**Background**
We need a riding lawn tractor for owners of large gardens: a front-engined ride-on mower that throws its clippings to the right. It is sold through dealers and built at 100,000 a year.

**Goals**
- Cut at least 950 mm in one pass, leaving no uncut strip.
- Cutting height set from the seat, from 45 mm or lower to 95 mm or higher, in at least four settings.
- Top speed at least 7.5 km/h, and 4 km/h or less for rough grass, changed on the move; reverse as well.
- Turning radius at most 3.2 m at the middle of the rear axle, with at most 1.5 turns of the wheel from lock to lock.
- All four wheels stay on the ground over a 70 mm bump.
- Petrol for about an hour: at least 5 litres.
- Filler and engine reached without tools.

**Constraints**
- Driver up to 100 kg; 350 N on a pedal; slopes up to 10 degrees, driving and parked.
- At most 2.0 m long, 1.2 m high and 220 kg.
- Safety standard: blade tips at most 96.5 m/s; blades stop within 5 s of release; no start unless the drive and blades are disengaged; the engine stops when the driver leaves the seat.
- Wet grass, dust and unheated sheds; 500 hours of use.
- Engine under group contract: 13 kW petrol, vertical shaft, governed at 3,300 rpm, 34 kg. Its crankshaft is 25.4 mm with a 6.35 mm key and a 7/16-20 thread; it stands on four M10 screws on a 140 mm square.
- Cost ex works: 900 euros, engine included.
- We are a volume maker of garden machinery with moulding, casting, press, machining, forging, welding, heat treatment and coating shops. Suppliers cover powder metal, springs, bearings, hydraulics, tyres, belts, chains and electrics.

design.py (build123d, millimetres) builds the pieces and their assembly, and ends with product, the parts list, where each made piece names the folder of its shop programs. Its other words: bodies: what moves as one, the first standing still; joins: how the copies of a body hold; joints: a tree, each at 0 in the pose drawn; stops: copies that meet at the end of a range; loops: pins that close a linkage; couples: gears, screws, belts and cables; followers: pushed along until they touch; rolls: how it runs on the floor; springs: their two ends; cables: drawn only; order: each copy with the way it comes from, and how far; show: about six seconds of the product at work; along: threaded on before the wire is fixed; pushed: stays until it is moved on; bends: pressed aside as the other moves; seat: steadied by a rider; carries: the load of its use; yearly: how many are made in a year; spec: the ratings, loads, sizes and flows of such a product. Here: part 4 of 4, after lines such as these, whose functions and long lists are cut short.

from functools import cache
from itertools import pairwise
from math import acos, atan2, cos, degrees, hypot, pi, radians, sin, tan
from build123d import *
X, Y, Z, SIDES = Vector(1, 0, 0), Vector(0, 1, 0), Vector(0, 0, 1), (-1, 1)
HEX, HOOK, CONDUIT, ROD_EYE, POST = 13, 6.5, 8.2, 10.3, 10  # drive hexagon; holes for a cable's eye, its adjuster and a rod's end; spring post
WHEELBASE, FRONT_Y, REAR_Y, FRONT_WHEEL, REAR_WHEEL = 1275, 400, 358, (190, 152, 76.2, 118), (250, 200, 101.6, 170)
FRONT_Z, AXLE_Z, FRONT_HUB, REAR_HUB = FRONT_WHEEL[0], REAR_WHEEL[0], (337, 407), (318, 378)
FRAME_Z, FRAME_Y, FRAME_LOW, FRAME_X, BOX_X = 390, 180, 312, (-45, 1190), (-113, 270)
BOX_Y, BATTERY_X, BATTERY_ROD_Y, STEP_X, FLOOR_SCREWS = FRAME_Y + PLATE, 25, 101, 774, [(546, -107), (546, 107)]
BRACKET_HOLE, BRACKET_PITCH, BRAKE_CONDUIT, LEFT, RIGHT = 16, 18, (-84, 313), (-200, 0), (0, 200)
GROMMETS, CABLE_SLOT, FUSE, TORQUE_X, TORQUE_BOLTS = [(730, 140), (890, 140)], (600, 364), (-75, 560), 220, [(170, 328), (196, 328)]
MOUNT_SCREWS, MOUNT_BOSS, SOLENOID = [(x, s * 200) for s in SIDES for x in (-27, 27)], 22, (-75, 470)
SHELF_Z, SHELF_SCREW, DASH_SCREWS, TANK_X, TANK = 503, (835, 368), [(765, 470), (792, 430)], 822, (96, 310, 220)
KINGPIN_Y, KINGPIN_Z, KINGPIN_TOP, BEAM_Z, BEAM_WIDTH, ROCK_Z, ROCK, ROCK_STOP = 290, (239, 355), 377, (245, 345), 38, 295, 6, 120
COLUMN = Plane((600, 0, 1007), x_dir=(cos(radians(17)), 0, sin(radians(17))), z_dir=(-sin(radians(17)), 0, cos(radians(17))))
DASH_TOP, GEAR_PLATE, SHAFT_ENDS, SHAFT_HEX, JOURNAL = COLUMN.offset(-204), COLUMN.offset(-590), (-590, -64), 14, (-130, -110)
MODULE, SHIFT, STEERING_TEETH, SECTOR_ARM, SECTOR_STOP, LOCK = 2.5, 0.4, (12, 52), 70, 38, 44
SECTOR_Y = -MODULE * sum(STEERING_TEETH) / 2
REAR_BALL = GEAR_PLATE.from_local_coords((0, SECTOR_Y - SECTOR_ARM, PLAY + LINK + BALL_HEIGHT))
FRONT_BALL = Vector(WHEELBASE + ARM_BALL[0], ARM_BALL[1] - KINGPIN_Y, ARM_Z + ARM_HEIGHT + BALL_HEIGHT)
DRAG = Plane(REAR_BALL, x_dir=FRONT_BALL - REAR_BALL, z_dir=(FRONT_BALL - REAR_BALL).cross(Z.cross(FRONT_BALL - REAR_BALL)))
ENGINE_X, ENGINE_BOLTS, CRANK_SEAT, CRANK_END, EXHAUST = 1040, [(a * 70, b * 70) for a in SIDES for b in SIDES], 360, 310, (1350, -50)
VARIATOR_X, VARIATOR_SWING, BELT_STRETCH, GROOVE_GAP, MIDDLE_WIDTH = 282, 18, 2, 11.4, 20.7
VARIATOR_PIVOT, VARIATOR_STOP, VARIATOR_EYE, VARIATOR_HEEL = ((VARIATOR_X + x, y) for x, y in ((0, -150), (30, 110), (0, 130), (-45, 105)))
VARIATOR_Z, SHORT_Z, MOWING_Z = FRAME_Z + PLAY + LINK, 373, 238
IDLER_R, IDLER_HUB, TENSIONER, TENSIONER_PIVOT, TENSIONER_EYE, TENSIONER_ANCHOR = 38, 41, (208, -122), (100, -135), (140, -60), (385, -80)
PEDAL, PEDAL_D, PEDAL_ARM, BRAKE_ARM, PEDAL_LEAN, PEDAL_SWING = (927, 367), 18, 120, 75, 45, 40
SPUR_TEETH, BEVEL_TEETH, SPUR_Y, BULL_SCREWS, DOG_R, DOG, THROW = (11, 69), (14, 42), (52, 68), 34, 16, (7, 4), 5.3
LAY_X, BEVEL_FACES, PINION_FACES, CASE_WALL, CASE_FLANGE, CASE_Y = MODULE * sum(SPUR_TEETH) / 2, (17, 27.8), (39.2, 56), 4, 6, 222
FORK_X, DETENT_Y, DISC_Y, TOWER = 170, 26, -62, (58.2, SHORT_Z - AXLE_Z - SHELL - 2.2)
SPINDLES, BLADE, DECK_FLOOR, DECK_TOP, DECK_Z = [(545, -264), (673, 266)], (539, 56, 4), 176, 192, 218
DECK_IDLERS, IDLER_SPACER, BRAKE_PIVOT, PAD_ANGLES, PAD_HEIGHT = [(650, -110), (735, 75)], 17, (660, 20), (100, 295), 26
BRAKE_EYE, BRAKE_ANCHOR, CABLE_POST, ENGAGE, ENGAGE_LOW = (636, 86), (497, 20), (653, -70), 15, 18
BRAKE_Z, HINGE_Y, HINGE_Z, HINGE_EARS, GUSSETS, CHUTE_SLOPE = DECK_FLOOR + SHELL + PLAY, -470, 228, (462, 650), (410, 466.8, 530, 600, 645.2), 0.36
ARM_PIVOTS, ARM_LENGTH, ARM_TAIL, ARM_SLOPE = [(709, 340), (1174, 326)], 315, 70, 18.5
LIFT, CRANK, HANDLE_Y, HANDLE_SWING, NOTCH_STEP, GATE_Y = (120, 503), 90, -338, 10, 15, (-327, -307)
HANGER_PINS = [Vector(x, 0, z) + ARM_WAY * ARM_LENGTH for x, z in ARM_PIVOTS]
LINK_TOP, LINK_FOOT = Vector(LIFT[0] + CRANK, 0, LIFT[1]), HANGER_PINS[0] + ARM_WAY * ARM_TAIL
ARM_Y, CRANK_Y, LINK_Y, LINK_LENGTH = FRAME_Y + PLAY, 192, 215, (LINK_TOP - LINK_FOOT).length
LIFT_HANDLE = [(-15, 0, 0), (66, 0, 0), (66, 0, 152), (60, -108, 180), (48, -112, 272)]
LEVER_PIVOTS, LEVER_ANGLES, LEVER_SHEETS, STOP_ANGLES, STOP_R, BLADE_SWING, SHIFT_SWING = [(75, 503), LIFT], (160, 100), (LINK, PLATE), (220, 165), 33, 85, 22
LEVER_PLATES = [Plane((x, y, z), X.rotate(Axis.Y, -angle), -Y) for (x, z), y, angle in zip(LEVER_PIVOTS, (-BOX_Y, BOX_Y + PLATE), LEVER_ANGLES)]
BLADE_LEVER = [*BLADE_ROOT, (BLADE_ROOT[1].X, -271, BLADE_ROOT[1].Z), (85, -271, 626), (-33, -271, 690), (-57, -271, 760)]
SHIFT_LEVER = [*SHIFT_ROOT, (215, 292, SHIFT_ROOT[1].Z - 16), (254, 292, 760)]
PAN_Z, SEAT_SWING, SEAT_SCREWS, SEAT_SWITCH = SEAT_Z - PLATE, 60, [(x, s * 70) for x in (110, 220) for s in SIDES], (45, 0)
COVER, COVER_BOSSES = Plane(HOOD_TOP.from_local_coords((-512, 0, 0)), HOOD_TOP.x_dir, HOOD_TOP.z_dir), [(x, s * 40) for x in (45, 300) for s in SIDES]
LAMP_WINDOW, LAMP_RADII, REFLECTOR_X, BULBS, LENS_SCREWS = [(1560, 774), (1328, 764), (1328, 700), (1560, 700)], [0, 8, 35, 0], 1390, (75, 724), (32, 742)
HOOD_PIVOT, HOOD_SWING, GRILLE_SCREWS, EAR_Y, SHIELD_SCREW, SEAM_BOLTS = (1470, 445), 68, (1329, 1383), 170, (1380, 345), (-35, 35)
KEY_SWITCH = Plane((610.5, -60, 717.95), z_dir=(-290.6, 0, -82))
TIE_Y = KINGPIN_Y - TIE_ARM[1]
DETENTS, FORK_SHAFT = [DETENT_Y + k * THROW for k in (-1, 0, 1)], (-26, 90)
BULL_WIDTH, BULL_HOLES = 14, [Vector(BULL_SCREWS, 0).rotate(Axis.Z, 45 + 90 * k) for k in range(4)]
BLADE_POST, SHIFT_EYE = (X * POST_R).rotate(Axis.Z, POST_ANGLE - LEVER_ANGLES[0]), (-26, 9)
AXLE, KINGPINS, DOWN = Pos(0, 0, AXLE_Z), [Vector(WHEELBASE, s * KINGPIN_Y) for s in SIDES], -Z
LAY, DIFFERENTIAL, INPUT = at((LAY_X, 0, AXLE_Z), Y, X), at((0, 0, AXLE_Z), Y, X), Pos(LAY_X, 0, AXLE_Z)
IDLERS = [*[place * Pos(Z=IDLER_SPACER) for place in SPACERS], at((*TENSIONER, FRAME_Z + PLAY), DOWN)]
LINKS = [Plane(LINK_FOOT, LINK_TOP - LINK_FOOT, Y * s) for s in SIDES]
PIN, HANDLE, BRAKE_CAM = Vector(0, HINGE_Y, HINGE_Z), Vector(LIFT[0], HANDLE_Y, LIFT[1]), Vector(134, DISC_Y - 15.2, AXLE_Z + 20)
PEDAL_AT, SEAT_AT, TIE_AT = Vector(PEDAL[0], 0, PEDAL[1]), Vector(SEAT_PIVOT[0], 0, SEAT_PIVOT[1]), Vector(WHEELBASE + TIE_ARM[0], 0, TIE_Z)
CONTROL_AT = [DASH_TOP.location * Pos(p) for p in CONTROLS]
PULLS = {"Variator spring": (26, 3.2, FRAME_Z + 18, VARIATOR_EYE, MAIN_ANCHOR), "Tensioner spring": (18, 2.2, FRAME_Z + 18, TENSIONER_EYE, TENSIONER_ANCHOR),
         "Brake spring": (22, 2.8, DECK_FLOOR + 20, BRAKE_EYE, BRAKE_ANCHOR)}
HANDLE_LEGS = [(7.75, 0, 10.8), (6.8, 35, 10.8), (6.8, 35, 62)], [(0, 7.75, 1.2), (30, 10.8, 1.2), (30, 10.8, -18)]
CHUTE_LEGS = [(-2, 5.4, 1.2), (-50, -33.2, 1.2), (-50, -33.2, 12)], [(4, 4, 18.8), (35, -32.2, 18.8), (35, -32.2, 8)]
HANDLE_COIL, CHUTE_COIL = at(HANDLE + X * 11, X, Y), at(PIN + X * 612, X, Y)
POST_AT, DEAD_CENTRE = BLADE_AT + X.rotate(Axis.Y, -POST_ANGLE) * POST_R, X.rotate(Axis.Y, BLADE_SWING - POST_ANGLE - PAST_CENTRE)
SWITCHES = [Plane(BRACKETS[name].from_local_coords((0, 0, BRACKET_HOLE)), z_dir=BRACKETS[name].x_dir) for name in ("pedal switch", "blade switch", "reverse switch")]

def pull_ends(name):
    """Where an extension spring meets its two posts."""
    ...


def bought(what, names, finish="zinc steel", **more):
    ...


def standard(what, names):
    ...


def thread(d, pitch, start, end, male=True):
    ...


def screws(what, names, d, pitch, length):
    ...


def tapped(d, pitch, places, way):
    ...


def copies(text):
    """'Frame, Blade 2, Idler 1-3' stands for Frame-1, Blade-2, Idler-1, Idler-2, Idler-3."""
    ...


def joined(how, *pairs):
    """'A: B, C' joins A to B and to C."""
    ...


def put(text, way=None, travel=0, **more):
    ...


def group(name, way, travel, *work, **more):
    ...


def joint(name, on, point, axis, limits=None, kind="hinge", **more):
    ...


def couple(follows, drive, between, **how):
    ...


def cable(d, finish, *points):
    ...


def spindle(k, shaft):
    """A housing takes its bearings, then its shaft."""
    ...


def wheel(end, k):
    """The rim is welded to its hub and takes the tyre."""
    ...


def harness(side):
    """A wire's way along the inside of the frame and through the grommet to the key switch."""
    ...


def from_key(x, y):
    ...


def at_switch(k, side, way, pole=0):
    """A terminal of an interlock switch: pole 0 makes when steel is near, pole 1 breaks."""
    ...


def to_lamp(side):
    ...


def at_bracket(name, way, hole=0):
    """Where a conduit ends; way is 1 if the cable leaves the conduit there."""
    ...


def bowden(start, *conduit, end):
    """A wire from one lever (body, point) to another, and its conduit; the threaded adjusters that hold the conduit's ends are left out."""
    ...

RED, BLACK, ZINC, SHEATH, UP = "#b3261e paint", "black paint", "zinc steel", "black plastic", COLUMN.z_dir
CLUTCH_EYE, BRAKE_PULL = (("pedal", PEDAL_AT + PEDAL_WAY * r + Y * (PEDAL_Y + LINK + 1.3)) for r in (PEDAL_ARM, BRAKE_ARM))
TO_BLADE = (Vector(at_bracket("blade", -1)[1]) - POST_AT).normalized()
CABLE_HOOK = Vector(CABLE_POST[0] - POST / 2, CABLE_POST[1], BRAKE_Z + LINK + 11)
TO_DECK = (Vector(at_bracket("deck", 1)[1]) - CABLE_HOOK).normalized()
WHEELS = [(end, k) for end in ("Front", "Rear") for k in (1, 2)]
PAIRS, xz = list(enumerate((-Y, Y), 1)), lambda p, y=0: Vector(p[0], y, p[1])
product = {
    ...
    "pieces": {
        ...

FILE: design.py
        **screws("serrated hexagon flange screw M6x12", "Case screw, Caliper screw", 6, 1, 12),
        **screws("serrated hexagon flange screw M6x16", "Nose screw, Solenoid screw, Grille screw", 6, 1, 16),
        **screws("hexagon flange screw M8x16 with locking patch", "Axle screw, Pedal screw", 8, 1.25, 16),
        **screws("hexagon flange screw M8x20 with locking patch", "Steering screw", 8, 1.25, 20), **screws("hexagon flange screw M8x25 with locking patch", "Gear screw", 8, 1.25, 25),
        **screws("hexagon flange screw M8x20", "Torque screw", 8, 1.25, 20), **screws("hexagon flange screw M8x60", "Mount bolt", 8, 1.25, 60),
        **screws("hexagon flange screw M8x75", "Fixed idler bolt", 8, 1.25, 75),
        **screws("hexagon flange tapping screw 6x12", "Belt cover screw, Dash screw", 6, -1.8, 12),
        **screws("shoulder screw 12 x 4.6, M8x16", "Sector screw, Arm screw, Stop screw, Idler arm screw, Lift pivot, Hanger screw, Seat pivot, Hood screw, Blade lever screw", 8, 1.25, 16),
        **screws("shoulder screw 12 x 3.6, M8x16", "Lever screw", 8, 1.25, 16),

        **bought("headed weld stud 10 x 32", "Spring post, Anchor post, Lever post", "steel"), **bought("headed weld stud 10 x 16", "Cable post", "steel"),
        **bought("weld stud M8x70", "Idler stud", "steel", threads=thread(8, 1.25, 70, 40)), **bought("weld stud M8x55", "Tensioner stud", "steel", threads=thread(8, 1.25, 55, 25)),
        **bought("hexagon weld nut M8", "Floor nut, Shelf nut, Well nut, Pan nut", "steel", threads=thread(8, 1.25, 0, 6.5, False)),
        **bought("shoulder bolt 16 x 46, M12", "Beam bolt", threads=thread(12, 1.75, 0, -16)),
        **bought("crankshaft screw 7/16-20 x 4 inch with captive lock washer", "Crank screw", threads=thread(11.1, 1.27, -70, -102)),
        **bought("flange locknut M12", "Beam nut, Input nut, Variator nut, Pulley nut, Blade nut", threads=thread(12, 1.75, 1.5, 10, False)),
        **standard("TAPPING 4.8x16", "Support screw, Hood cover screw, Lens screw"), **bought("thin all-metal locknut M12", "Shaft nut, Pinion nut", threads=thread(12, 1.75, 0, 6, False)),
        **standard("ISO4017 M6x16", "Seam bolt, Strap bolt"), **standard("ISO4017 M8x45", "Arm bolt"), **standard("ISO4017 M8x40", "Crank bolt"), **standard("ISO4017 M10x25", "Engine bolt"),
        **standard("ISO7040 M6", "Seam nut, Strap nut, Battery nut, Solenoid nut, Grille nut"), **standard("ISO7040 M10", "Stud nut"), **standard("ISO4035 M10", "Jam nut"),
        **standard("ISO7040 M8", "Arm nut, Crank nut, Deck nut, Sector nut, Pivot nut, Stop nut, Idler nut, Mount nut, Torque nut, Lift nut, Hanger nut, Lever nut, Seat nut, Hood nut"),
        **standard("ISO4035 M8", "Switch nut"), **screws("proximity switch M8 with a make and a break contact, 12 V 4 A, senses steel at 4 mm", "Interlock switch", 8, 1.25, 12),
        **standard("BEARING 6203", "Outer ring, Inner ring"),  # sealed, 2RS
        **standard("BALL 6", "Detent ball"), **standard("DIN137 M12", "Wave washer"),
        **standard("ISO7089 M20", "Kingpin washer, Wheel washer"), **bought("wide washer 8.4 x 28 x 2", "Pinion washer, Axle washer, Pedal washer"),
        **bought("thrust washer 21 x 37 x 5.5", "Lift washer"), **bought("parallel key 6 x 6 x 50", "Axle key", "steel"),
        **bought("flanged sintered bronze bush 20 x 26 x 20", "Kingpin bush, Wheel bush, Axle bush, Lift bush", "bronze"),
        **bought("flanged sintered bronze bush 16 x 22 x 20", "Beam bush, Shaft bush, Input bush", "bronze"), **bought("sintered bronze bush 16 x 20 x 10", "Gear bush", "bronze"),
        **bought("sintered bronze bush 22 x 26 x 20", "Sheave bush", "bronze"), **bought("snap-in tyre valve for an 8.8 hole", "Valve", "black rubber", material="rubber EPDM"),
        **bought("shaft seal 20 x 26 x 4", "Axle seal", "black rubber", material="rubber NBR"),
        **bought("push nut clip 12", "Tie clip, Handle clip"), **bought("push nut clip 8", "Hinge clip"),
        **bought("cotter clip 4 x 25", "Wheel cotter"), **bought("cotter clip 8 x 25", "Kingpin cotter"), **bought("cotter clip 2.5 x 16", "Link cotter"),
        **bought("ball joint M10", "Ball stud", threads=thread(10, 1.5, 0, -28)), **bought("ball joint M10", "Ball socket", threads=tapped(10, 1.5, [X * 16], X * 22)),
        **bought("turf tyre 15 x 6-6", "Front tyre", "black rubber", material="rubber NR", grams=2600),
        **bought("turf tyre 20 x 8-8", "Rear tyre", "black rubber", material="rubber NR", grams=4800),
        **bought("variable-speed V-belt 16 x 1760", "Long belt", "black rubber", material="rubber CR"),
        **bought("variable-speed V-belt 16 x 945", "Short belt", "black rubber", material="rubber CR"),
        **bought("aramid V-belt 13 x 2388", "Deck belt", "black rubber", material="rubber CR"),
        **bought("flat idler pulley 76 with sealed 2RS ball bearing", "Idler hub, Idler"),
        **bought("vertical-shaft petrol engine 13 kW with 12 V starter and alternator", "Engine", "dark grey paint", grams=34000,
                 threads=tapped(10, 1.5, ENGINE_BOLTS, Z * 26)),
        **bought("vertical-shaft petrol engine 13 kW with 12 V starter and alternator", "Crankshaft", "steel", threads=tapped(11.1, 1.27, [Z * CRANK_END], Z * 32)),
        **bought("muffler for a 13 kW engine", "Muffler", "steel", grams=2200, threads=tapped(8, 1.25, [xz(SHIELD_SCREW, y) for y in (-165, 145)], Y * 20)),
        **bought("differential with 20 mm axles", "Differential", "steel",
                 threads=tapped(8, 1.25, [p + Z * 40 for p in BULL_HOLES], Z * 12) + tapped(8, 1.25, [Z * (0.5 - REAR_HUB[1]), Z * (REAR_HUB[1] - 18.5)], Z * 18)),
        **bought("mechanical disc brake caliper", "Caliper, Caliper lever"),
        **bought("brake lining 20 x 26, bore 8.2", "Brake pad", "brown plastic", material="bakelite"), **bought("weld pin 8 x 25", "Pad pin", "steel"),
        **bought("torsion spring 2 x 18", "Handle spring", material="spring steel"),
        **bought("torsion spring 2 x 14", "Chute spring", material="spring steel"),
        **bought("seven-notch lever control with Bowden cable, 55 mm stroke, 800 N", "Control, Control lever", "black plastic", material="PA6"),
        **bought("ignition key switch 12 V", "Key switch", "black plastic", material="PA6"), **bought("snap-in seat pressure switch 12 V", "Seat switch", "black plastic", material="PA6"),
        **bought("starter solenoid 12 V 150 A", "Solenoid", "black plastic", grams=200), **bought("snap-in fuse holder with 20 A fuse", "Fuse holder", "black plastic", material="PA6"),
        **bought("lead-acid battery U1 12 V 190 A", "Battery", "black plastic", grams=6500),
        **bought("lamp holder BA15s", "Lamp holder", "black plastic", material="PA6"), **bought("bulb BA15s 12 V 18 W", "Bulb", "clear", material="glass", grams=9),
        **bought("vented fuel cap 66", "Fuel cap", "black plastic", material="HDPE"), **bought("barbed fuel outlet 8", "Fuel outlet", "black plastic", material="PA6"),
        **bought("flat gasket 54 x 66 x 2.5", "Cap gasket", "black rubber", material="rubber NBR"), **bought("fuel tank bush 14 x 8", "Tank bush", "black rubber", material="rubber NBR"),
        **bought("rubber grommet 22 x 15", "Grommet", "black rubber", material="rubber EPDM"), **bought("cable tie 12 x 700", "Tank strap", "black plastic", material="PA6", flexible=True)},
    "bodies": {name: copies(text) if text else [] for name, text in {
        "frame": "",
        "beam": "Axle beam, Kingpin tube 1-2, Kingpin bush 1-4, Beam bush 1-2",
        "right knuckle": "Stub axle 1, Tie arm 1, Axle collar 1, Steering arm, Arm bolt, Arm nut, Ball stud 2, Stud nut 2, Wheel washer 1, Wheel cotter 1, Hub cap 1",
        "left knuckle": "Stub axle 2, Tie arm 2, Axle collar 2, Kingpin washer, Kingpin cotter, Wheel washer 2, Wheel cotter 2, Hub cap 2",
        "right wheel": "Front rim half 1, Front valve half 1, Valve 1, Front hub 1, Front tyre 1, Wheel bush 1-2",
        "left wheel": "Front rim half 2, Front valve half 2, Valve 2, Front hub 2, Front tyre 2, Wheel bush 3-4",
        "tie rod": "Tie rod, Tie clip 1-4",
        "drag link": "Drag link, Jam nut 1-2, Ball socket 1-2",
        "sector": "Sector, Ball stud 1, Stud nut 1",
        "steering": "Steering pinion, Steering shaft, Pinion washer, Steering wheel, Steering screw 1-2, Wheel cap",
        "engine": "Crankshaft, Engine hub, Engine sheave 1-2, Mowing sheave 1-2, Crank screw",
        "variator arm": "Variator arm, Spindle housing 3, Outer ring 5-6, Spindle screw 7-9, Spring post 1, Stop screw, Stop nut",
        "variator": "Variator shaft, Inner ring 5-6, Bearing spacer 3, Variator hub, Variator sheave 1-2, Variator nut",
        "middle sheave": "Middle sheave 1-2, Sheave bush",
        "tensioner": "Tensioner arm, Idler hub 3, Tensioner stud, Idler nut 2, Spring post 2",
        "drive idler": "Idler 3",
        "input": "Input shaft, Bevel pinion, Pinion nut, Input sheave 1-2, Input nut",
        "drive shaft": "Drive shaft, Spur pinion, Brake disc, Shaft nut 1-2",
        "forward gear": "Bevel gear 1, Gear bush 1", "reverse gear": "Bevel gear 2, Gear bush 2",
        "collar": "Dog collar",
        "fork": "Fork, Fork shaft",
        "detent": "Detent ball",
        "rear axle": "Differential, Bull gear, Gear screw 1-4, Rear rim half 1-2, Rear valve half 1-2, Valve 3-4, Rear hub 1-2, Rear tyre 1-2, "
                     "Axle key 1-2, Axle sleeve 1-2, Axle washer 1-2, Axle screw 1-2",  # the differential lets the two wheels turn apart
        "pedal": "Pedal, Pedal arm, Pedal pad, Pedal washer, Pedal screw",
        "brake": "Caliper lever",
        "lift": "Lift shaft, Crank 1-2, Crank hub, Crank bolt, Crank nut, Lift washer 1-2",
        "handle": "Lift handle, Handle clip, Lift grip",
        "right link": "Lift link 1, Link cotter 1-4", "left link": "Lift link 2, Link cotter 5-8",
        "right arm": "Lift arm 1", "left arm": "Lift arm 2", "front arm": "Front arm",
        "deck": "Deck shell, Discharge strap, Strap bolt 1-3, Strap nut 1-3, Deck hanger 1-2, Front hanger, Hanger screw 1-3, Hanger nut 1-3, Spindle housing 1-2, Outer ring 1-4, "
                "Spindle screw 1-6, Idler hub 2, Brace spacer, Idler brace, Fixed idler bolt, Anchor post 3, Cable bracket 8, Deck nut 1-2, "
                "Idler arm screw, Belt cover 1-2, Belt cover screw 1-4, Chute bracket, Hinge pin, Hinge clip, Deck belt, Brake spring, Chute spring",
        "right blade": "Spindle shaft 1, Inner ring 1-2, Bearing spacer 1, Pulley spacer 1, Spindle sheave 1-2, Pulley nut 1, Blade 1, Blade nut 1",
        "left blade": "Spindle shaft 2, Inner ring 3-4, Bearing spacer 2, Pulley spacer 2, Spindle sheave 3-4, Pulley nut 2, Blade 2, Blade nut 2",
        "idler arm": "Idler arm, Pad pin 1-2, Brake pad 1-2, Idler hub 1, Idler spacer 1, Idler stud, Idler nut 1, Spring post 3, Cable post",
        "right idler": "Idler 1", "left idler": "Idler 2",
        "chute": "Chute",
        "blade lever": "Blade plate, Lever post, Blade lever, Blade grip",
        "shift lever": "Lever plate, Shift lever, Shift knob",
        "throttle": "Control lever 1", "speed selector": "Control lever 2",
        "seat": "Pivot plate, Seat pivot 1-2, Seat nut 1-2, Seat pan, Pan nut 1-4, Seat, Seat switch, Seat screw 1-4",
        "hood": "Hood, Hood cover, Hood cover screw 1-4, Grille, Seam angle 1-4, Seam bolt 1-4, Seam nut 1-4, Reflector, Lamp holder 1-2, Bulb 1-2, Lens, "
                "Lens screw 1-2, Hood bracket 1-2, Grille screw 1-4, Grille nut 1-4"}.items()},
    "joins": [
        *joined("weld", "Frame: Seat box, Axle mount 1-2, Step support, Axle support, Pivot bracket, Gear bracket, Battery tray, Belt keeper 1-2, Cable bracket 1-4",
                "Seat box: Hitch plate, Cable bracket 5-7, Cable bracket 9", "Axle beam: Kingpin tube 1-2", "Stub axle 1: Tie arm 1, Axle collar 1", "Stub axle 2: Tie arm 2, Axle collar 2",
                *[f"{end} hub {k}: {end} rim half {k}, {end} valve half {k}" for end, k in WHEELS], "Engine hub: Engine sheave 1-2, Mowing sheave 1-2", "Variator hub: Variator sheave 1-2",
                "Fork shaft: Fork", "Pedal: Pedal arm", "Lift shaft: Crank 1", "Crank hub: Crank 2", "Blade plate: Blade lever", "Lever plate: Shift lever",
                "Deck shell: Deck hanger 1-2, Front hanger, Idler brace, Chute bracket, Cable bracket 8"),  # MIG
        *joined("weld", *[f"{end} rim half {k}: {end} valve half {k}" for end, k in WHEELS],  # an airtight seam weld
                *[f"{name} {k}: {name} {k + 1}" for name, k in (("Spindle sheave", 1), ("Spindle sheave", 3), ("Input sheave", 1), ("Middle sheave", 1))],
                "Hood: Seam angle 1, Seam angle 3", "Grille: Seam angle 2, Seam angle 4"),  # spot welds
        *joined("weld", "Frame: Floor nut 1-2, Shelf nut 1-2, Anchor post 1-2", "Seat box: Well nut 1-6", "Seat pan: Pan nut 1-4", "Variator arm: Spring post 1", "Tensioner arm: Spring post 2, Tensioner stud",
                "Idler arm: Spring post 3, Cable post, Idler stud, Pad pin 1-2", "Deck shell: Anchor post 3", "Blade plate: Lever post"),  # projection and stud welds
        *joined("press", "Lift handle: Lift grip", "Blade lever: Blade grip", "Shift lever: Shift knob", "Pedal: Pedal pad", "Steering wheel: Wheel cap",
                "Wheel washer 1: Hub cap 1", "Wheel washer 2: Hub cap 2", "Upper case: Input bush 1-2", "Kingpin tube 1: Kingpin bush 1-2", "Kingpin tube 2: Kingpin bush 3-4",
                "Front hub 1: Wheel bush 1-2", "Front hub 2: Wheel bush 3-4", "Bevel gear 1: Gear bush 1", "Bevel gear 2: Gear bush 2", "Sheave bush: Middle sheave 1-2",
                "Tank bush: Fuel outlet", "Spring seat 1: Seat spring 1", "Spring seat 2: Seat spring 2", "Variator shaft: Variator hub",
                *[f"Spindle housing {k}: Outer ring {2 * k - 1}-{2 * k}" for k in (1, 2, 3)]),
        *joined("press", *[f"{end} tyre {k}: {end} rim half {k}, {end} valve half {k}" for end, k in WHEELS]),  # the air seats the beads
        *joined("press", "Lamp holder 1: Bulb 1", "Lamp holder 2: Bulb 2"),  # bayonets
        *joined("snap", "Dash: Control 1-2, Key switch", "Seat pan: Seat switch", "Frame: Grommet 1-2", "Reflector: Lamp holder 1-2", "Seat box: Fuse holder", "Tank: Tank bush, Fuel cap",
                *[f"{end} valve half {k}: Valve {n}" for n, (end, k) in enumerate(WHEELS, 1)]),
        *joined("clamp", "Upper case: Axle seal 1-2"),  # the case is packed with 540 g of grease and closed on a film of sealant
        *joined("clamp", "Tie rod: Tie clip 1-4", "Lift handle: Handle clip", "Hinge pin: Hinge clip"),

        *joined("clamp", "Stub axle 1: Wheel cotter 1", "Stub axle 2: Wheel cotter 2, Kingpin cotter", "Lift link 1: Link cotter 1-4", "Lift link 2: Link cotter 5-8"),  # their legs are spread
        *joined("glue", "Seat pan: Seat", "Idler arm: Brake pad 1-2", "Pad pin 1: Brake pad 1", "Pad pin 2: Brake pad 2", "Grille: Reflector"), *joined("tie", "Tank strap 1: Tank, Tank shelf", "Tank strap 2: Tank, Tank shelf")],
    "joints": [
        joint("beam", "frame", (WHEELBASE, 0, ROCK_Z), X, [-ROCK, ROCK], holds_by="load"),
        joint("steering", "frame", COLUMN.origin, UP, [s * LOCK * STEERING_TEETH[1] / STEERING_TEETH[0] for s in SIDES], holds_by="hand", after={"beam": 0}),  # it steers at any rock of the beam
        joint("sector", "frame", GEAR_PLATE.from_local_coords((0, SECTOR_Y)), UP, [-LOCK, LOCK], after={"beam": 0}),
        joint("drag link", "sector", REAR_BALL, DRAG.x_dir, kind="ball"),
        *[joint(name + " knuckle", "beam", p + Z * ROCK_Z, Z) for name, p in zip(("right", "left"), KINGPINS)],
        joint("tie rod", "right knuckle", TIE_AT - Y * TIE_Y, Z),
        *[joint(name + " wheel", name + " knuckle", (WHEELBASE, s * sum(FRONT_HUB) / 2, FRONT_Z), Y) for name, s in zip(("right", "left"), SIDES)],
        joint("engine", "frame", (ENGINE_X, 0, FRAME_Z), DOWN),
        joint("pedal", "frame", PEDAL_AT, Y, [0, PEDAL_SWING]),  # the speed selector's cable limits its return, and in the last notch parks it
        joint("variator arm", "frame", (*VARIATOR_PIVOT, FRAME_Z), DOWN, [0, VARIATOR_SWING]),
        joint("variator", "variator arm", (VARIATOR_X, 0, FRAME_Z), DOWN),
        joint("middle sheave", "variator", (VARIATOR_X, 0, SHORT_Z), DOWN, [0, GROOVE_GAP], "slide", holds_by="load"),
        joint("tensioner", "frame", (*TENSIONER_PIVOT, FRAME_Z), Z, [-4, 11]),
        joint("drive idler", "tensioner", IDLERS[2].position, Z),
        joint("input", "frame", (LAY_X, 0, AXLE_Z + TOWER[1]), DOWN),
        joint("drive shaft", "frame", LAY.position, -Y),
        *[joint(name + " gear", "frame", LAY.position + Y * s * BEVEL_FACES[0], Y * s) for name, s in zip(("forward", "reverse"), SIDES)],
        joint("rear axle", "frame", DIFFERENTIAL.position, Y),
        joint("shift lever", "frame", xz(LIFT, BOX_Y), -Y, [0, SHIFT_SWING], holds_by=copies("Wave washer 2, Lever plate")),
        joint("fork", "frame", (FORK_X, 0, AXLE_Z), Y, [0, 2 * THROW], "slide", holds_by=copies("Detent ball, Fork shaft")),
        joint("collar", "drive shaft", LAY.position, Y, [0, 2 * THROW], "slide"),
        joint("detent", "frame", (FORK_X, DETENT_Y, AXLE_Z - 8), Z, [-1.5, 0], "slide"),
        joint("brake", "frame", BRAKE_CAM, Y, [0, PEDAL_SWING]),  # the pads close in the last 6 degrees, once the long belt is slack
        joint("handle", "lift", HANDLE, -X, [0, HANDLE_SWING]),
        joint("lift", "frame", xz(LIFT), -Y, [-NOTCH_STEP, 3 * NOTCH_STEP], after={"handle": HANDLE_SWING}, holds_by=copies("Lift handle, Fender")),
        *[joint(name + " link", "lift", LINK_TOP + Y * s * CRANK_Y, Y) for name, s in zip(("right", "left"), SIDES)],
        *[joint(name + " arm", "frame", xz(ARM_PIVOTS[k], s * ARM_Y), Y) for name, k, s in (("right", 0, -1), ("left", 0, 1), ("front", 1, 1))],
        joint("deck", "right arm", HANGER_PINS[0] - Y * ARM_Y, Y),
        *[joint(name + " blade", "deck", (*centre, DECK_FLOOR), DOWN) for name, centre in zip(("right", "left"), SPINDLES)],
        joint("blade lever", "frame", xz(LEVER_PIVOTS[0], -BOX_Y), Y, [0, BLADE_SWING], holds_by=copies("Wave washer 1, Blade plate")),  # and past centre by the cable's spring
        joint("idler arm", "deck", (*BRAKE_PIVOT, BRAKE_Z), DOWN, [0, ENGAGE_LOW]),
        joint("right idler", "idler arm", IDLERS[0].position, Z), joint("left idler", "deck", IDLERS[1].position, Z),
        joint("chute", "deck", PIN + X * HINGE_EARS[0], -X, [0, 100]),
        *[joint(name, "frame", (place * Pos(Z=-12)).position, Y, [-20, 20], holds_by=copies(f"Control {k}, Control lever {k}"))
          for k, (name, place) in enumerate(zip(("throttle", "speed selector"), CONTROL_AT), 1)],
        joint("seat", "frame", SEAT_AT, Y, [0, SEAT_SWING], holds_by="hand"),
        joint("hood", "frame", xz(HOOD_PIVOT), Y, [0, HOOD_SWING], holds_by="hand")],
    "loops": [{"between": ["drag link", "right knuckle"], "at": FRONT_BALL, "axis": Z, "type": "ball"},
              {"between": ["tie rod", "left knuckle"], "at": TIE_AT + Y * TIE_Y, "axis": Z},
              *[{"between": [name + " link", name + " arm"], "at": LINK_FOOT + Y * s * ARM_Y, "axis": Y} for name, s in zip(("right", "left"), SIDES)],
              *[{"between": ["deck", name], "at": pin + Y * ARM_Y, "axis": Y} for name, pin in zip(("left arm", "front arm"), HANGER_PINS)]],
    "couples": [couple("sector", "steering", "Sector, Steering pinion", ratio=-STEERING_TEETH[0] / STEERING_TEETH[1]),
                couple("variator", "engine", "Variator sheave 2, Engine sheave 1", belt="Long belt-1"),
                couple("input", "variator", "Input sheave 2, Variator sheave 1", belt="Short belt-1"),
                couple("forward gear", "input", "Bevel gear 1, Bevel pinion", ratio=BEVEL_TEETH[0] / BEVEL_TEETH[1]),
                couple("drive shaft", "forward gear", "Dog collar, Bevel gear 1", ratio=1),  # in forward; the collar also gives neutral and reverse
                couple("reverse gear", "input", "Bevel gear 2, Bevel pinion", ratio=BEVEL_TEETH[0] / BEVEL_TEETH[1]),
                couple("rear axle", "drive shaft", "Bull gear, Spur pinion", ratio=SPUR_TEETH[0] / SPUR_TEETH[1]),
                couple("right blade", "engine", "Spindle sheave 1, Mowing sheave 1", belt="Deck belt-1"),  # only while the blade lever is on
                couple("left blade", "engine", "Spindle sheave 3, Mowing sheave 1", belt="Deck belt-1"),
                couple("drive idler", "variator", "Idler 3, Variator sheave 1", belt="Short belt-1"),
                couple("left idler", "engine", "Idler 2, Mowing sheave 1", belt="Deck belt-1"),
                *[{"follows": follows, "drive": drive, "ratio": ratio, "cable": True} for follows, drive, ratio in (
                    ("variator arm", "pedal", VARIATOR_SWING / PEDAL_SWING), ("brake", "pedal", 1),
                    ("fork", "shift lever", 2 * THROW / SHIFT_SWING), ("idler arm", "blade lever", ENGAGE / BLADE_SWING))]],
    "followers": [{"joint": "collar", "between": copies("Dog collar, Fork"), "pushed": True}, {"joint": "detent", "between": copies("Detent ball, Fork shaft"), "toward": 1}],
    "stops": [{"joint": name, "at": end, "between": copies(pair)} for name, ends, pair in (
        ("beam", (-ROCK, ROCK), "Axle beam, Beam bolt 2"), ("sector", (-LOCK, LOCK), "Sector, Sector screw 2"), ("variator arm", (VARIATOR_SWING,), "Stop screw, Frame"),
        ("blade lever", (0, BLADE_SWING), "Blade plate, Blade lever screw 2"), ("shift lever", (0, SHIFT_SWING), "Lever plate, Lever screw"),
        ("hood", (HOOD_SWING,), "Hood bracket 1, Hood screw 3"), ("hood", (0,), "Hood, Dash"),
        ("seat", (SEAT_SWING,), "Seat pan, Seat mount 1")) for end in ends],
    "bends": [[belt, other] for belt, others in (("Long belt-1", "Middle sheave 2, Variator sheave 2"), ("Short belt-1", "Variator sheave 1, Middle sheave 1, Idler 3"),
                                                 ("Deck belt-1", "Mowing sheave 1-2, Idler 1")) for other in copies(others)],
    "springs": [*[{"copy": name + "-1", "from": [moving, pull_ends(name)[0]], "to": [fixed, pull_ends(name)[1]]}
                  for name, moving, fixed in zip(PULLS, ("variator arm", "tensioner", "idler arm"), ("frame", "frame", "deck"))],
                *[{"copy": name, "from": [moving, (coil * Pos(legs[0][-1])).position], "to": [fixed, (coil * Pos(legs[1][-1])).position]}
                  for name, coil, legs, moving, fixed in (("Handle spring-1", HANDLE_COIL, HANDLE_LEGS, "handle", "lift"), ("Chute spring-1", CHUTE_COIL, CHUTE_LEGS, "chute", "deck"))],
                {"copy": "Detent spring-1", "from": ["frame", (FORK_X, DETENT_Y, AXLE_Z - 28)], "to": ["detent", (FORK_X, DETENT_Y, AXLE_Z - 9.85)]}],
    "rolls": {"along": X, "wheels": [["right wheel", "Front tyre-1"], ["left wheel", "Front tyre-2"], ["rear axle", "Rear tyre-1", "Rear tyre-2"]], "driven_by": "rear axle"},
    "cables": [
        # Clutch, brake, shift (push and pull) and blades
        *bowden(CLUTCH_EYE, at_bracket("pedal", -1), ("frame", (668, 196, 358), -X), ("frame", (CABLE_SLOT[0], FRAME_Y - 1.5, CABLE_SLOT[1] + 4), (-2, -1, 0)),
                ("frame", (540, 95, 370), (-1, -1.5, 0)), at_bracket("variator", 1), end=("variator arm", (VARIATOR_STOP[0] + 10, VARIATOR_STOP[1], FRAME_Z - 5))),
        *bowden(BRAKE_PULL, at_bracket("pedal", -1, 1), ("frame", (668, 198, 346), -X), ("frame", (CABLE_SLOT[0], FRAME_Y - 1.5, CABLE_SLOT[1] - 4), (-2, -1, 0)),
                ("frame", (490, 115, 318), (-1, -1, -0.3)), ("frame", (380, -40, 310), (-1, -1, 0)), ("frame", (TORQUE_X - 2, *BRAKE_CONDUIT), -X), end=("brake", BRAKE_CAM + (0, -5.3, BRAKE_ARM))),
        *bowden(("shift lever", LEVER_PLATES[1].from_local_coords((*SHIFT_EYE, -1.3))), at_bracket("shift", -1), ("frame", (-40, 215, 420), DOWN), ("frame", (110, 238, 300), (1, 0, -0.7)),
                ("frame", (FORK_X, FRAME_Y - 5, AXLE_Z), -Y), end=("fork", (FORK_X, FORK_SHAFT[1] - THROW, AXLE_Z))),
        *bowden(("blade lever", POST_AT + TO_BLADE * POST / 2), at_bracket("blade", -1), ("frame", (200, -194, 290), X), ("frame", (280, -150, 280), (1, 1, -0.3)), ("deck", (410, -62, 208), (1, 0, -0.3)),
                at_bracket("deck", 1), end=("idler arm", CABLE_HOOK)),
        # The blade cable is bought with this extension spring on its deck end, beyond the conduit's friction: 3.5 wire, 130 N closed, 11 N/mm
        cable(20, ZINC, ("idler arm", CABLE_HOOK + TO_DECK * 14, TO_DECK), ("deck", CABLE_HOOK + TO_DECK * 122, TO_DECK)),
        # Throttle, speed selector and fuel hose; the hose's two spring clamps are left out
        cable(5, SHEATH, ("frame", (CONTROL_AT[0] * Pos(Z=-24)).position, -UP), ("frame", (800, -172, 640), X), ("frame", (ENGINE_X - 30, -121, 560), Y)),
        *bowden(("frame", (CONTROL_AT[1] * Pos(Z=-24)).position), ("frame", (CONTROL_AT[1] * Pos(Z=-30)).position, -UP), ("frame", (765, 168, 620), (1, 0, -0.4)), ("frame", (1000, 190, 540), (1, 0, -0.3)),
                ("frame", (1150, 200, 400), DOWN), at_bracket("selector", 1), end=CLUTCH_EYE),
        cable(12, "black rubber", ("frame", (TANK_X, -100, SHELF_Z - 20), DOWN), ("frame", (ENGINE_X - 100, -75, 470), X)),
        # Battery to solenoid and to the frame, solenoid to starter, and through the fuse to the key
        cable(8, "red plastic", ("frame", (BATTERY_X - 48, 70, 565), -X), ("frame", (SOLENOID[0] + 11, 118, SOLENOID[1]), Y)),
        cable(8, SHEATH, ("frame", (BATTERY_X - 48, -70, 565), -X), ("frame", (-88, 40, 540), Y), ("frame", (SOLENOID[0], FRAME_Y - 13, SOLENOID[1] + 30), Y)),
        cable(8, "red plastic", ("frame", (SOLENOID[0] - 11, 118, SOLENOID[1]), -Y), ("frame", (-86, 115, 420), DOWN), ("frame", (-45, 160, 370), X), ("frame", (850, 155, 362), X),
              ("frame", (*GROMMETS[1], FRAME_Z), Z), ("frame", (ENGINE_X - 76, 135, 470), X)),
        cable(4, "red plastic", ("frame", (SOLENOID[0] + 11, 122, SOLENOID[1] + 3), Z), ("frame", (FUSE[0] + 3, BOX_Y - 36, FUSE[1]), Y)),
        cable(4, "red plastic", ("frame", (FUSE[0] - 3, BOX_Y - 36, FUSE[1]), -Y), ("frame", (-98, 100, 480), DOWN), *harness(-4)),
        # The key starts the engine only with the pedal down and the blades off
        cable(3, "orange plastic", from_key(4, 0), ("frame", (720, -56, 560), DOWN), ("frame", (770, 90, 450), X), at_switch(0, 3, -1)),
        cable(3, "orange plastic", at_switch(0, -3, 1), ("frame", (GROMMETS[1][0], GROMMETS[1][1] - 5, FRAME_Z), DOWN), ("frame", (850, 144, 360), -X), ("frame", (-40, 144, 366), -X),
              ("frame", (-78, -120, 332), -Y), ("frame", (-80, -BOX_Y, 330), -Y), ("frame", (-85, -208, 400), Z), at_switch(1, 3, -1)),
        cable(3, "orange plastic", at_switch(1, -3, 1), ("frame", (-92, -208, 400), DOWN), ("frame", (-87, -BOX_Y, 330), Y), ("frame", (-85, -120, 332), Y),
              ("frame", (SOLENOID[0], 140, SOLENOID[1] - 20), Z)),
        # The key at off, or an empty seat, grounds the ignition; the alternator charges the battery by way of the key's terminal
        cable(3, "yellow plastic", ("seat", (SEAT_SWITCH[0], 4, PAN_Z - 8), DOWN), ("frame", (-35, 10, 600), DOWN), ("frame", (-62, 20, 420), DOWN), *harness(0)),
        cable(3, SHEATH, ("seat", (SEAT_SWITCH[0], -4, PAN_Z - 8), DOWN), ("frame", (-32, -40, 600), DOWN), ("frame", (BATTERY_X - 45, -70, 575), DOWN)),
        *[cable(3, colour, from_key(x, 6), ("frame", (770, -168, z + 50), X), ("frame", (870, -168, z + 10), X), ("frame", (ENGINE_X - 140, -78, z), X))
          for colour, x, z in (("yellow plastic", 0, 650), (SHEATH, -5, 640), ("red plastic", 5, 660))],
        # So does reverse gear while the blade lever is on
        cable(3, "yellow plastic", ("seat", (SEAT_SWITCH[0], 4, PAN_Z - 8), DOWN), ("frame", (-35, 16, 600), DOWN), ("frame", (-66, 26, 520), DOWN), ("frame", (-72, BOX_Y, 330), Y),
              ("frame", (-60, 203, 440), Z), at_switch(2, 3, -1)),
        cable(3, "yellow plastic", at_switch(2, -3, 1), ("frame", (-67, 203, 440), DOWN), ("frame", (-94, BOX_Y, 330), -Y), ("frame", (-94, -BOX_Y, 330), -Y),
              ("frame", (-99, -208, 400), Z), at_switch(1, 3, -1, 1)),
        cable(3, SHEATH, at_switch(1, -3, 1, 1), ("frame", (-78, -208, 400), DOWN), ("frame", (-73, -BOX_Y, 330), Y), ("frame", (-60, -100, 420), Z),
              ("frame", (-58, -74, 540), Z), ("frame", (BATTERY_X - 48, -70, 572), X)),
        # The lamps' two leads cross to the hood on its hinge line; their plug there is left out
        cable(2.5, "red plastic", from_key(0, -6), ("frame", (790, -176, 680), X), ("frame", (1200, -180, 540), X), ("frame", (1435, -148, 475), (1, 0, -0.6)), *to_lamp(1)),
        cable(2.5, SHEATH, ("frame", (1330, -85, 520), -Y), *to_lamp(-1)),
        *[cable(2.5, colour, ("hood", (REFLECTOR_X - 22, 4 - BULBS[0], BULBS[1] + 4 * s), -X), ("hood", (REFLECTOR_X - 22, BULBS[0], BULBS[1] + 4 * s), X))
          for colour, s in zip((SHEATH, "red plastic"), SIDES)]],
    "order": [
        put("Frame"), put("Floor nut 1-2, Belt keeper 1-2, Cable bracket 3", DOWN, 80), *[put(f"Shelf nut {k}", -way, 20) for k, way in PAIRS], put("Cable bracket 1-2", Y, 20),
        put("Anchor post 1-2, Cable bracket 4, Battery tray", Z, 20), put("Axle mount 1-2, Step support", DOWN, 60),
        *group("seat box", Z, 60, put("Seat box"), put("Well nut 1-6", DOWN, 20), put("Cable bracket 5, Cable bracket 9", Y, 20), put("Cable bracket 6-7", -Y, 20)), put("Hitch plate", -X, 40),
        put("Axle support", X, 30), put("Pivot bracket", Z, 140), put("Gear bracket", Z, 20),
        put("Solenoid", path=[-Y * 100, DOWN * 300]), put("Solenoid screw 1-2, Fuse holder", Y, 40), put("Solenoid nut 1-2", -Y, 15), put("Grommet 1-2", Z, 12),
        *group("tensioner arm", None, 0, put("Tensioner arm"), put("Spring post 2", Z, 10), put("Tensioner stud", DOWN, 10), path=[Z * 70, X * 200]),
        put("Arm screw 2", Z, 240), put("Pivot nut 2", DOWN, 15),
        put("Battery", Z, 240), put("Battery rod", Z, 260), put("Battery nut 1-2", DOWN, 100),
        *group("transaxle", DOWN, 220, put("Lower case"), put("Detent spring", Z, 40), put("Detent ball", Z, 20),
               *group("gear train", Z, 110, put("Drive shaft"),
                      *group("dog clutch", -Y, 100, put("Fork shaft"), put("Fork", -Y, 50), put("Dog collar", -X, 50)),
                      *[step for k, way in PAIRS for step in (*group(f"bevel gear {k}", way, 70, put(f"Bevel gear {k}"), put(f"Gear bush {k}", way, 15)), put(f"Shaft bush {k}", way, 70))],
                      put("Brake disc", -Y, 30), put("Spur pinion", Y, 30), *[put(f"Shaft nut {k}", way, 15) for k, way in PAIRS],
                      *group("differential", -X, 40, put("Differential"), put("Bull gear", Y, 340), put("Gear screw 1-4", Y, 30),
                             *[put(name, way, 370) for k, way in PAIRS for name in (f"Axle bush {k + 2}", f"Axle seal {k}", f"Axle bush {k}")])),
               *group("top half", Z, 110, put("Upper case"), put("Input bush 1", DOWN, 90), put("Input bush 2", Z, 25), put("Input shaft", Z, 100),
                      put("Bevel pinion", DOWN, 70), put("Pinion nut", DOWN, 50)),
               put("Case screw 1-6", DOWN, 20), put("Caliper, Caliper lever", Z, 40), put("Caliper screw 1-2", Z, 20),
               *group("input pulley", Z, 25, put("Input sheave 1"), put("Input sheave 2", Z, 10)), put("Input nut", Z, 20)),

        put("Mount bolt 1-4", DOWN, 70), put("Mount nut 1-4", Z, 20),
        *group("variator arm", None, 0, put("Variator arm"), put("Spring post 1", Z, 10), *group("variator spindle", Z, 80, *spindle(3, "Variator shaft")),
               put("Spindle screw 7-9", DOWN, 25), path=[Z * 80, X * 150]),
        *group("variator", None, 0, put("Variator hub"), put("Variator sheave 1", Z, 20),
               *group("middle sheave", DOWN, 50, put("Middle sheave 1"), put("Middle sheave 2", DOWN, 10), put("Sheave bush", DOWN, 25)), put("Variator sheave 2", DOWN, 20),
               path=[DOWN * 65, X * 40, DOWN * 180]),
        put("Variator nut, Stop screw", DOWN, 25), put("Arm screw 1, Stop nut", Z, 25), put("Pivot nut 1", DOWN, 15),
        put("Variator spring, Tensioner spring", path=[Z * 150, X * 400]),
        put("Idler hub 3, Idler 3", DOWN, 110), put("Idler nut 2", DOWN, 120), put("Short belt", in_place="wound"), put("Torque bracket", DOWN, 130), put("Nose screw", DOWN, 20),
        *[step for k, way in PAIRS for step in (put(f"Torque screw {2 * k - 1}-{2 * k}", way, 22), put(f"Torque nut {2 * k - 1}-{2 * k}", path=[-way * 20, DOWN * 150]))],
        *group("front axle", DOWN, 150, put("Axle beam"), put("Kingpin tube 1-2", Z, 130), put("Kingpin bush 1, Kingpin bush 3", DOWN, 25), put("Kingpin bush 2, Kingpin bush 4", Z, 25),
               put("Beam bush 1", -X, 25), put("Beam bush 2", X, 25)),
        put("Beam bolt 1-3", X, 70), put("Beam nut 1-3", -X, 20),
        *[step for k, way in PAIRS for step in group(f"knuckle {k}", DOWN, 160, put(f"Stub axle {k}"), put(f"Tie arm {k}", Z, 160), put(f"Axle collar {k}", way, 110))],
        *group("tie rod", DOWN, 30, put("Tie rod"), put("Tie clip 1-2", Z, 20)), put("Tie clip 3-4", Z, 20), put("Kingpin washer", Z, 25), put("Kingpin cotter", X, 35),
        *group("drag link", Z, 120, put("Drag link"), put("Jam nut 1", -DRAG.x_dir, 30), put("Jam nut 2", DRAG.x_dir, 30),
               put("Ball socket 1, Ball stud 1", -DRAG.x_dir, 30), put("Ball socket 2, Ball stud 2", DRAG.x_dir, 30),
               put("Sector", -UP, 35), put("Stud nut 1", -UP, 30), put("Steering arm", DOWN, 35), put("Stud nut 2", DOWN, 20)),
        put("Arm bolt", X, 50), put("Arm nut", -X, 20), put("Sector screw 1-2", UP, 25), put("Sector nut 1-2", -UP, 14), put("Steering pinion", UP, 30),
        put("Tank shelf", Z, 170), *[put(f"Shelf screw {k}", way, 25) for k, way in PAIRS],
        put("Engine, Crankshaft", Z, 120), put("Engine bolt 1-4", DOWN, 35),
        *group("engine pulley", DOWN, 120, put("Engine hub"), put("Engine sheave 1", Z, 30), put("Engine sheave 2", Z, 20), put("Mowing sheave 2", DOWN, 25), put("Mowing sheave 1", DOWN, 20)),
        put("Crank screw", DOWN, 120),
        put("Exhaust pipe", DOWN, 40), put("Muffler", DOWN, 170), put("Muffler shield", DOWN, 180), *[put(f"Shield screw {k}", way, 25) for k, way in PAIRS],
        *[put(name, way * s, 25) for k, way in PAIRS for name, s in ((f"Lift arm {k}", 1), (f"Lift pivot {k}", 1), (f"Lift nut {k}", -1))],
        put("Front arm", Y, 20), put("Lift pivot 3", Y, 25), put("Lift nut 3", path=[-Y * 15, -X * 40, DOWN * 200]),
        *[put(name, plane.z_dir * s, 15) for k, plane in enumerate(SWITCHES, 1) for name, s in ((f"Interlock switch {k}", 1), (f"Switch nut {k}", -1))],
        *group("blade lever", None, 0, put("Blade plate"), put("Lever post", -Y, 10), put("Blade lever", -Y, 20), path=[X * 14, -Y * 50]),
        put("Wave washer 1", -Y, 25), put("Blade lever screw 1-2", -Y, 25), put("Lever nut 1-2", path=[Y * 15, X * 260, Z * 150]),
        put("Fender", path=[(-45, 0, 40), (-25, 0, 70), Z * 250]), put("Seat mount 1-2, Spring seat 1-2", Z, 20), put("Floor screw 1-2, Well screw 1-6", Z, 40), put("Seat spring 1-2", Z, 25),
        *group("shift lever", None, 0, put("Lever plate"), put("Shift lever", Y, 20), path=[(-18, 0, -88), (-21, 0, -102), (30, 0, -100), Y * 300]),
        *[put(f"Lift bush {k}", way, 25) for k, way in PAIRS], put("Wave washer 2", Y, 25), put("Lever screw", Y, 25), put("Lever nut 3", path=[-Y * 15, Z * 80, -Y * 100, Z * 120]),
        *group("lift shaft", -Y, 600, put("Lift shaft"), put("Crank 1", -Y, 180), put("Lift washer 1", Y, 420), turn={"at": xz(LIFT), "axis": Y, "angle": 45}),
        put("Lift washer 2", Y, 40), *group("left crank", Y, 40, put("Crank 2"), put("Crank hub", Y, 10)), put("Crank bolt", X, 45), put("Crank nut", -X, 20),
        *[step for k, way in PAIRS for step in (put(f"Lift link {k}", path=[way * 30, DOWN * 330]), put(f"Link cotter {4 * k - 3}-{4 * k}", LINKS[k - 1].y_dir, 20))],
        put("Handle spring", X, 60),
        put("Lift handle", turn={"at": HANDLE, "axis": -X, "angle": HANDLE_SWING}, path=[X * 27, Z.rotate(Axis.X, -HANDLE_SWING) * 260]), put("Handle clip", -X, 15),
        *[put(name, (Vector(points[-1]) - points[-2]).normalized(), 80) for name, points in (("Lift grip", LIFT_HANDLE), ("Blade grip", BLADE_LEVER), ("Shift knob", SHIFT_LEVER))],
        *group("pedal", Y, 380, put("Pedal"), put("Pedal arm", -Y, 390), put("Pedal pad", Y, 110)), put("Pedal washer", -Y, 10), put("Pedal screw", -Y, 25), put("Long belt", in_place="wound"),
        *group("tank", Z, 40, put("Tank"), put("Tank bush", DOWN, 15), put("Fuel outlet", DOWN, 15), put("Cap gasket", Z, 10), put("Fuel cap", Z, 30)), put("Tank strap 1-2", in_place="wound"),
        *group("dash", None, 0, put("Dash"), put("Steering support", UP, 20), put("Support screw 1-2", -UP, 25),
               *[put(f"Control {k}, Control lever {k}", UP, 35) for k in (1, 2)], put("Key switch", KEY_SWITCH.z_dir, 40), path=[(-160, 0, 240), (0, 0, 300)]),
        put("Dash screw 1, Dash screw 3", -Y, 20), put("Dash screw 2, Dash screw 4", Y, 20),
        put("Steering shaft", UP, 500), put("Pinion washer", -UP, 10), put("Steering screw 1", -UP, 22), put("Steering wheel", UP, 80), put("Steering screw 2", UP, 55), put("Wheel cap", UP, 20),
        *group("seat", Z, 60, put("Seat pan"), put("Pan nut 1-4", Z, 10), put("Seat", Z, 40), put("Pivot plate", DOWN, 20), put("Seat screw 1-4, Seat switch", DOWN, 35)),
        *[put(f"Seat {name} {k}", way * s, 22) for k, way in PAIRS for name, s in (("pivot", 1), ("nut", -1))],
        *group("deck", DOWN, 120, put("Deck shell"), put("Deck hanger 1-2, Front hanger, Idler brace, Chute bracket, Cable bracket 8, Anchor post 3", Z, 20),
               put("Discharge strap", DOWN, 10), put("Strap bolt 1-3", Z, 25), put("Strap nut 1-3", DOWN, 15),
               *[step for k in (1, 2) for step in group(f"spindle {k}", DOWN, 190, *spindle(k, f"Spindle shaft {k}"))], put("Spindle screw 1-6", Z, 25), put("Pulley spacer 1-2", Z, 40),
               *group("idler arm", Z, 40, put("Idler arm"), put("Spring post 3, Cable post, Idler stud, Pad pin 1-2", Z, 10), put("Brake pad 1-2", Z, 30)), put("Idler arm screw", Z, 25),
               put("Brake spring", Z, 50),
               *[step for k in (1, 2) for step in group(f"spindle pulley {k}", Z, 30, put(f"Spindle sheave {2 * k - 1}"), put(f"Spindle sheave {2 * k}", Z, 10))],
               put("Pulley nut 1-2", Z, 20), put("Blade 1-2", DOWN, 25), put("Blade nut 1-2", DOWN, 20),
               put("Idler spacer", Z, 75), put("Brace spacer", path=[-Y * 35, Z * 40]), *[put(f"Idler hub {k}, Idler {k}", Z, 60) for k in (1, 2)], put("Idler nut 1, Fixed idler bolt", Z, 80), put("Deck nut 1-2", DOWN, 20),
               put("Belt cover 1-2", Z, 60), put("Belt cover screw 1-4", Z, 20),
               put("Chute", (0, -1, -0.2), 60), put("Chute spring", Z, 50), put("Hinge pin", X, 210), put("Hinge clip", -X, 15)),
        put("Hanger screw 1", -Y, 25), put("Hanger screw 2-3", Y, 25),
        *[put(f"Hanger nut {k}", path=[way * 15, X * x, DOWN * 260]) for k, way, x in ((1, Y, -165), (2, -Y, -165), (3, -Y, 110))], put("Deck belt", in_place="wound"),
        *[step for k, way in PAIRS for step in (
            put(f"Axle sleeve {k}", way, 220), put(f"Axle key {k}", X, 10), *group(f"rear wheel {k}", way, 200, *wheel("Rear", k)), put(f"Axle washer {k}", way, 20), put(f"Axle screw {k}", way, 25),
            *group(f"front wheel {k}", way, 150, *wheel("Front", k), put(f"Wheel bush {2 * k - 1}", -way, 25), put(f"Wheel bush {2 * k}", way, 25)),
            put(f"Wheel washer {k}", way, 20), put(f"Wheel cotter {k}", X, 30), put(f"Hub cap {k}", way, 25), put(f"Hood bracket {k}", way, 20),
            put(f"Hood screw {k}, Hood screw {k + 2}", way, 25), put(f"Hood nut {k}, Hood nut {k + 2}", -way, 15))],
        *group("hood", None, 0, put("Grille"), put("Seam angle 2, Seam angle 4", -X, 40), put("Reflector", -X, 130), put("Lamp holder 1-2", X, 35), put("Bulb 1-2", X, 20),
               put("Lens", X, 150), put("Lens screw 1-2", -X, 25),
               *group("hood top", -X, 40, put("Hood"), put("Seam angle 1, Seam angle 3", X, 40), put("Hood cover", COVER.z_dir, 20), put("Hood cover screw 1-4", -COVER.z_dir, 25)),
               put("Seam bolt 1-4", -X, 25), put("Seam nut 1-4", X, 20), path=[Z * 100, X * 900]),
        put("Grille screw 1, Grille screw 3", -Y, 20), put("Grille screw 2, Grille screw 4", Y, 20), put("Grille nut 1, Grille nut 3", Y, 15), put("Grille nut 2, Grille nut 4", -Y, 15)],
    "show": [{"light": True, "seconds": 0.3}, {"move": {"handle": HANDLE_SWING}, "seconds": 0.3}, {"move": {"lift": 2 * NOTCH_STEP}, "seconds": 0.6}, {"move": {"handle": 0}, "seconds": 0.3},
             {"move": {"blade lever": BLADE_SWING}, "seconds": 0.7}, {"move": {"engine": 4000, "steering": 120, "beam": 0}, "seconds": 3, "steady": True}, {"move": {"hood": HOOD_SWING}, "seconds": 1}],
    "carries": [{"on": ["Seat-1"], "newtons": 1100}],
    "spec": {"size": [1780, None, 1060], "grams": 180000, "volts": 12,
             "flows": [{"of": "petrol", "bar": 0.02, "in": (TANK_X, 0, SHELF_Z + TANK[2]), "out": (TANK_X, -100, SHELF_Z - 18), "bore": 4}],
             "work": [{"drive": "steering", "by": "arm", "out": "right knuckle", "travel": 50, "newtons": 30000},
                      {"drive": "pedal", "by": "foot", "out": "variator arm", "travel": VARIATOR_SWING}],
             "loads": [{"joint": "pedal", "newtons": 400}, {"joint": "rear axle", "newton_metres": 250}]}}
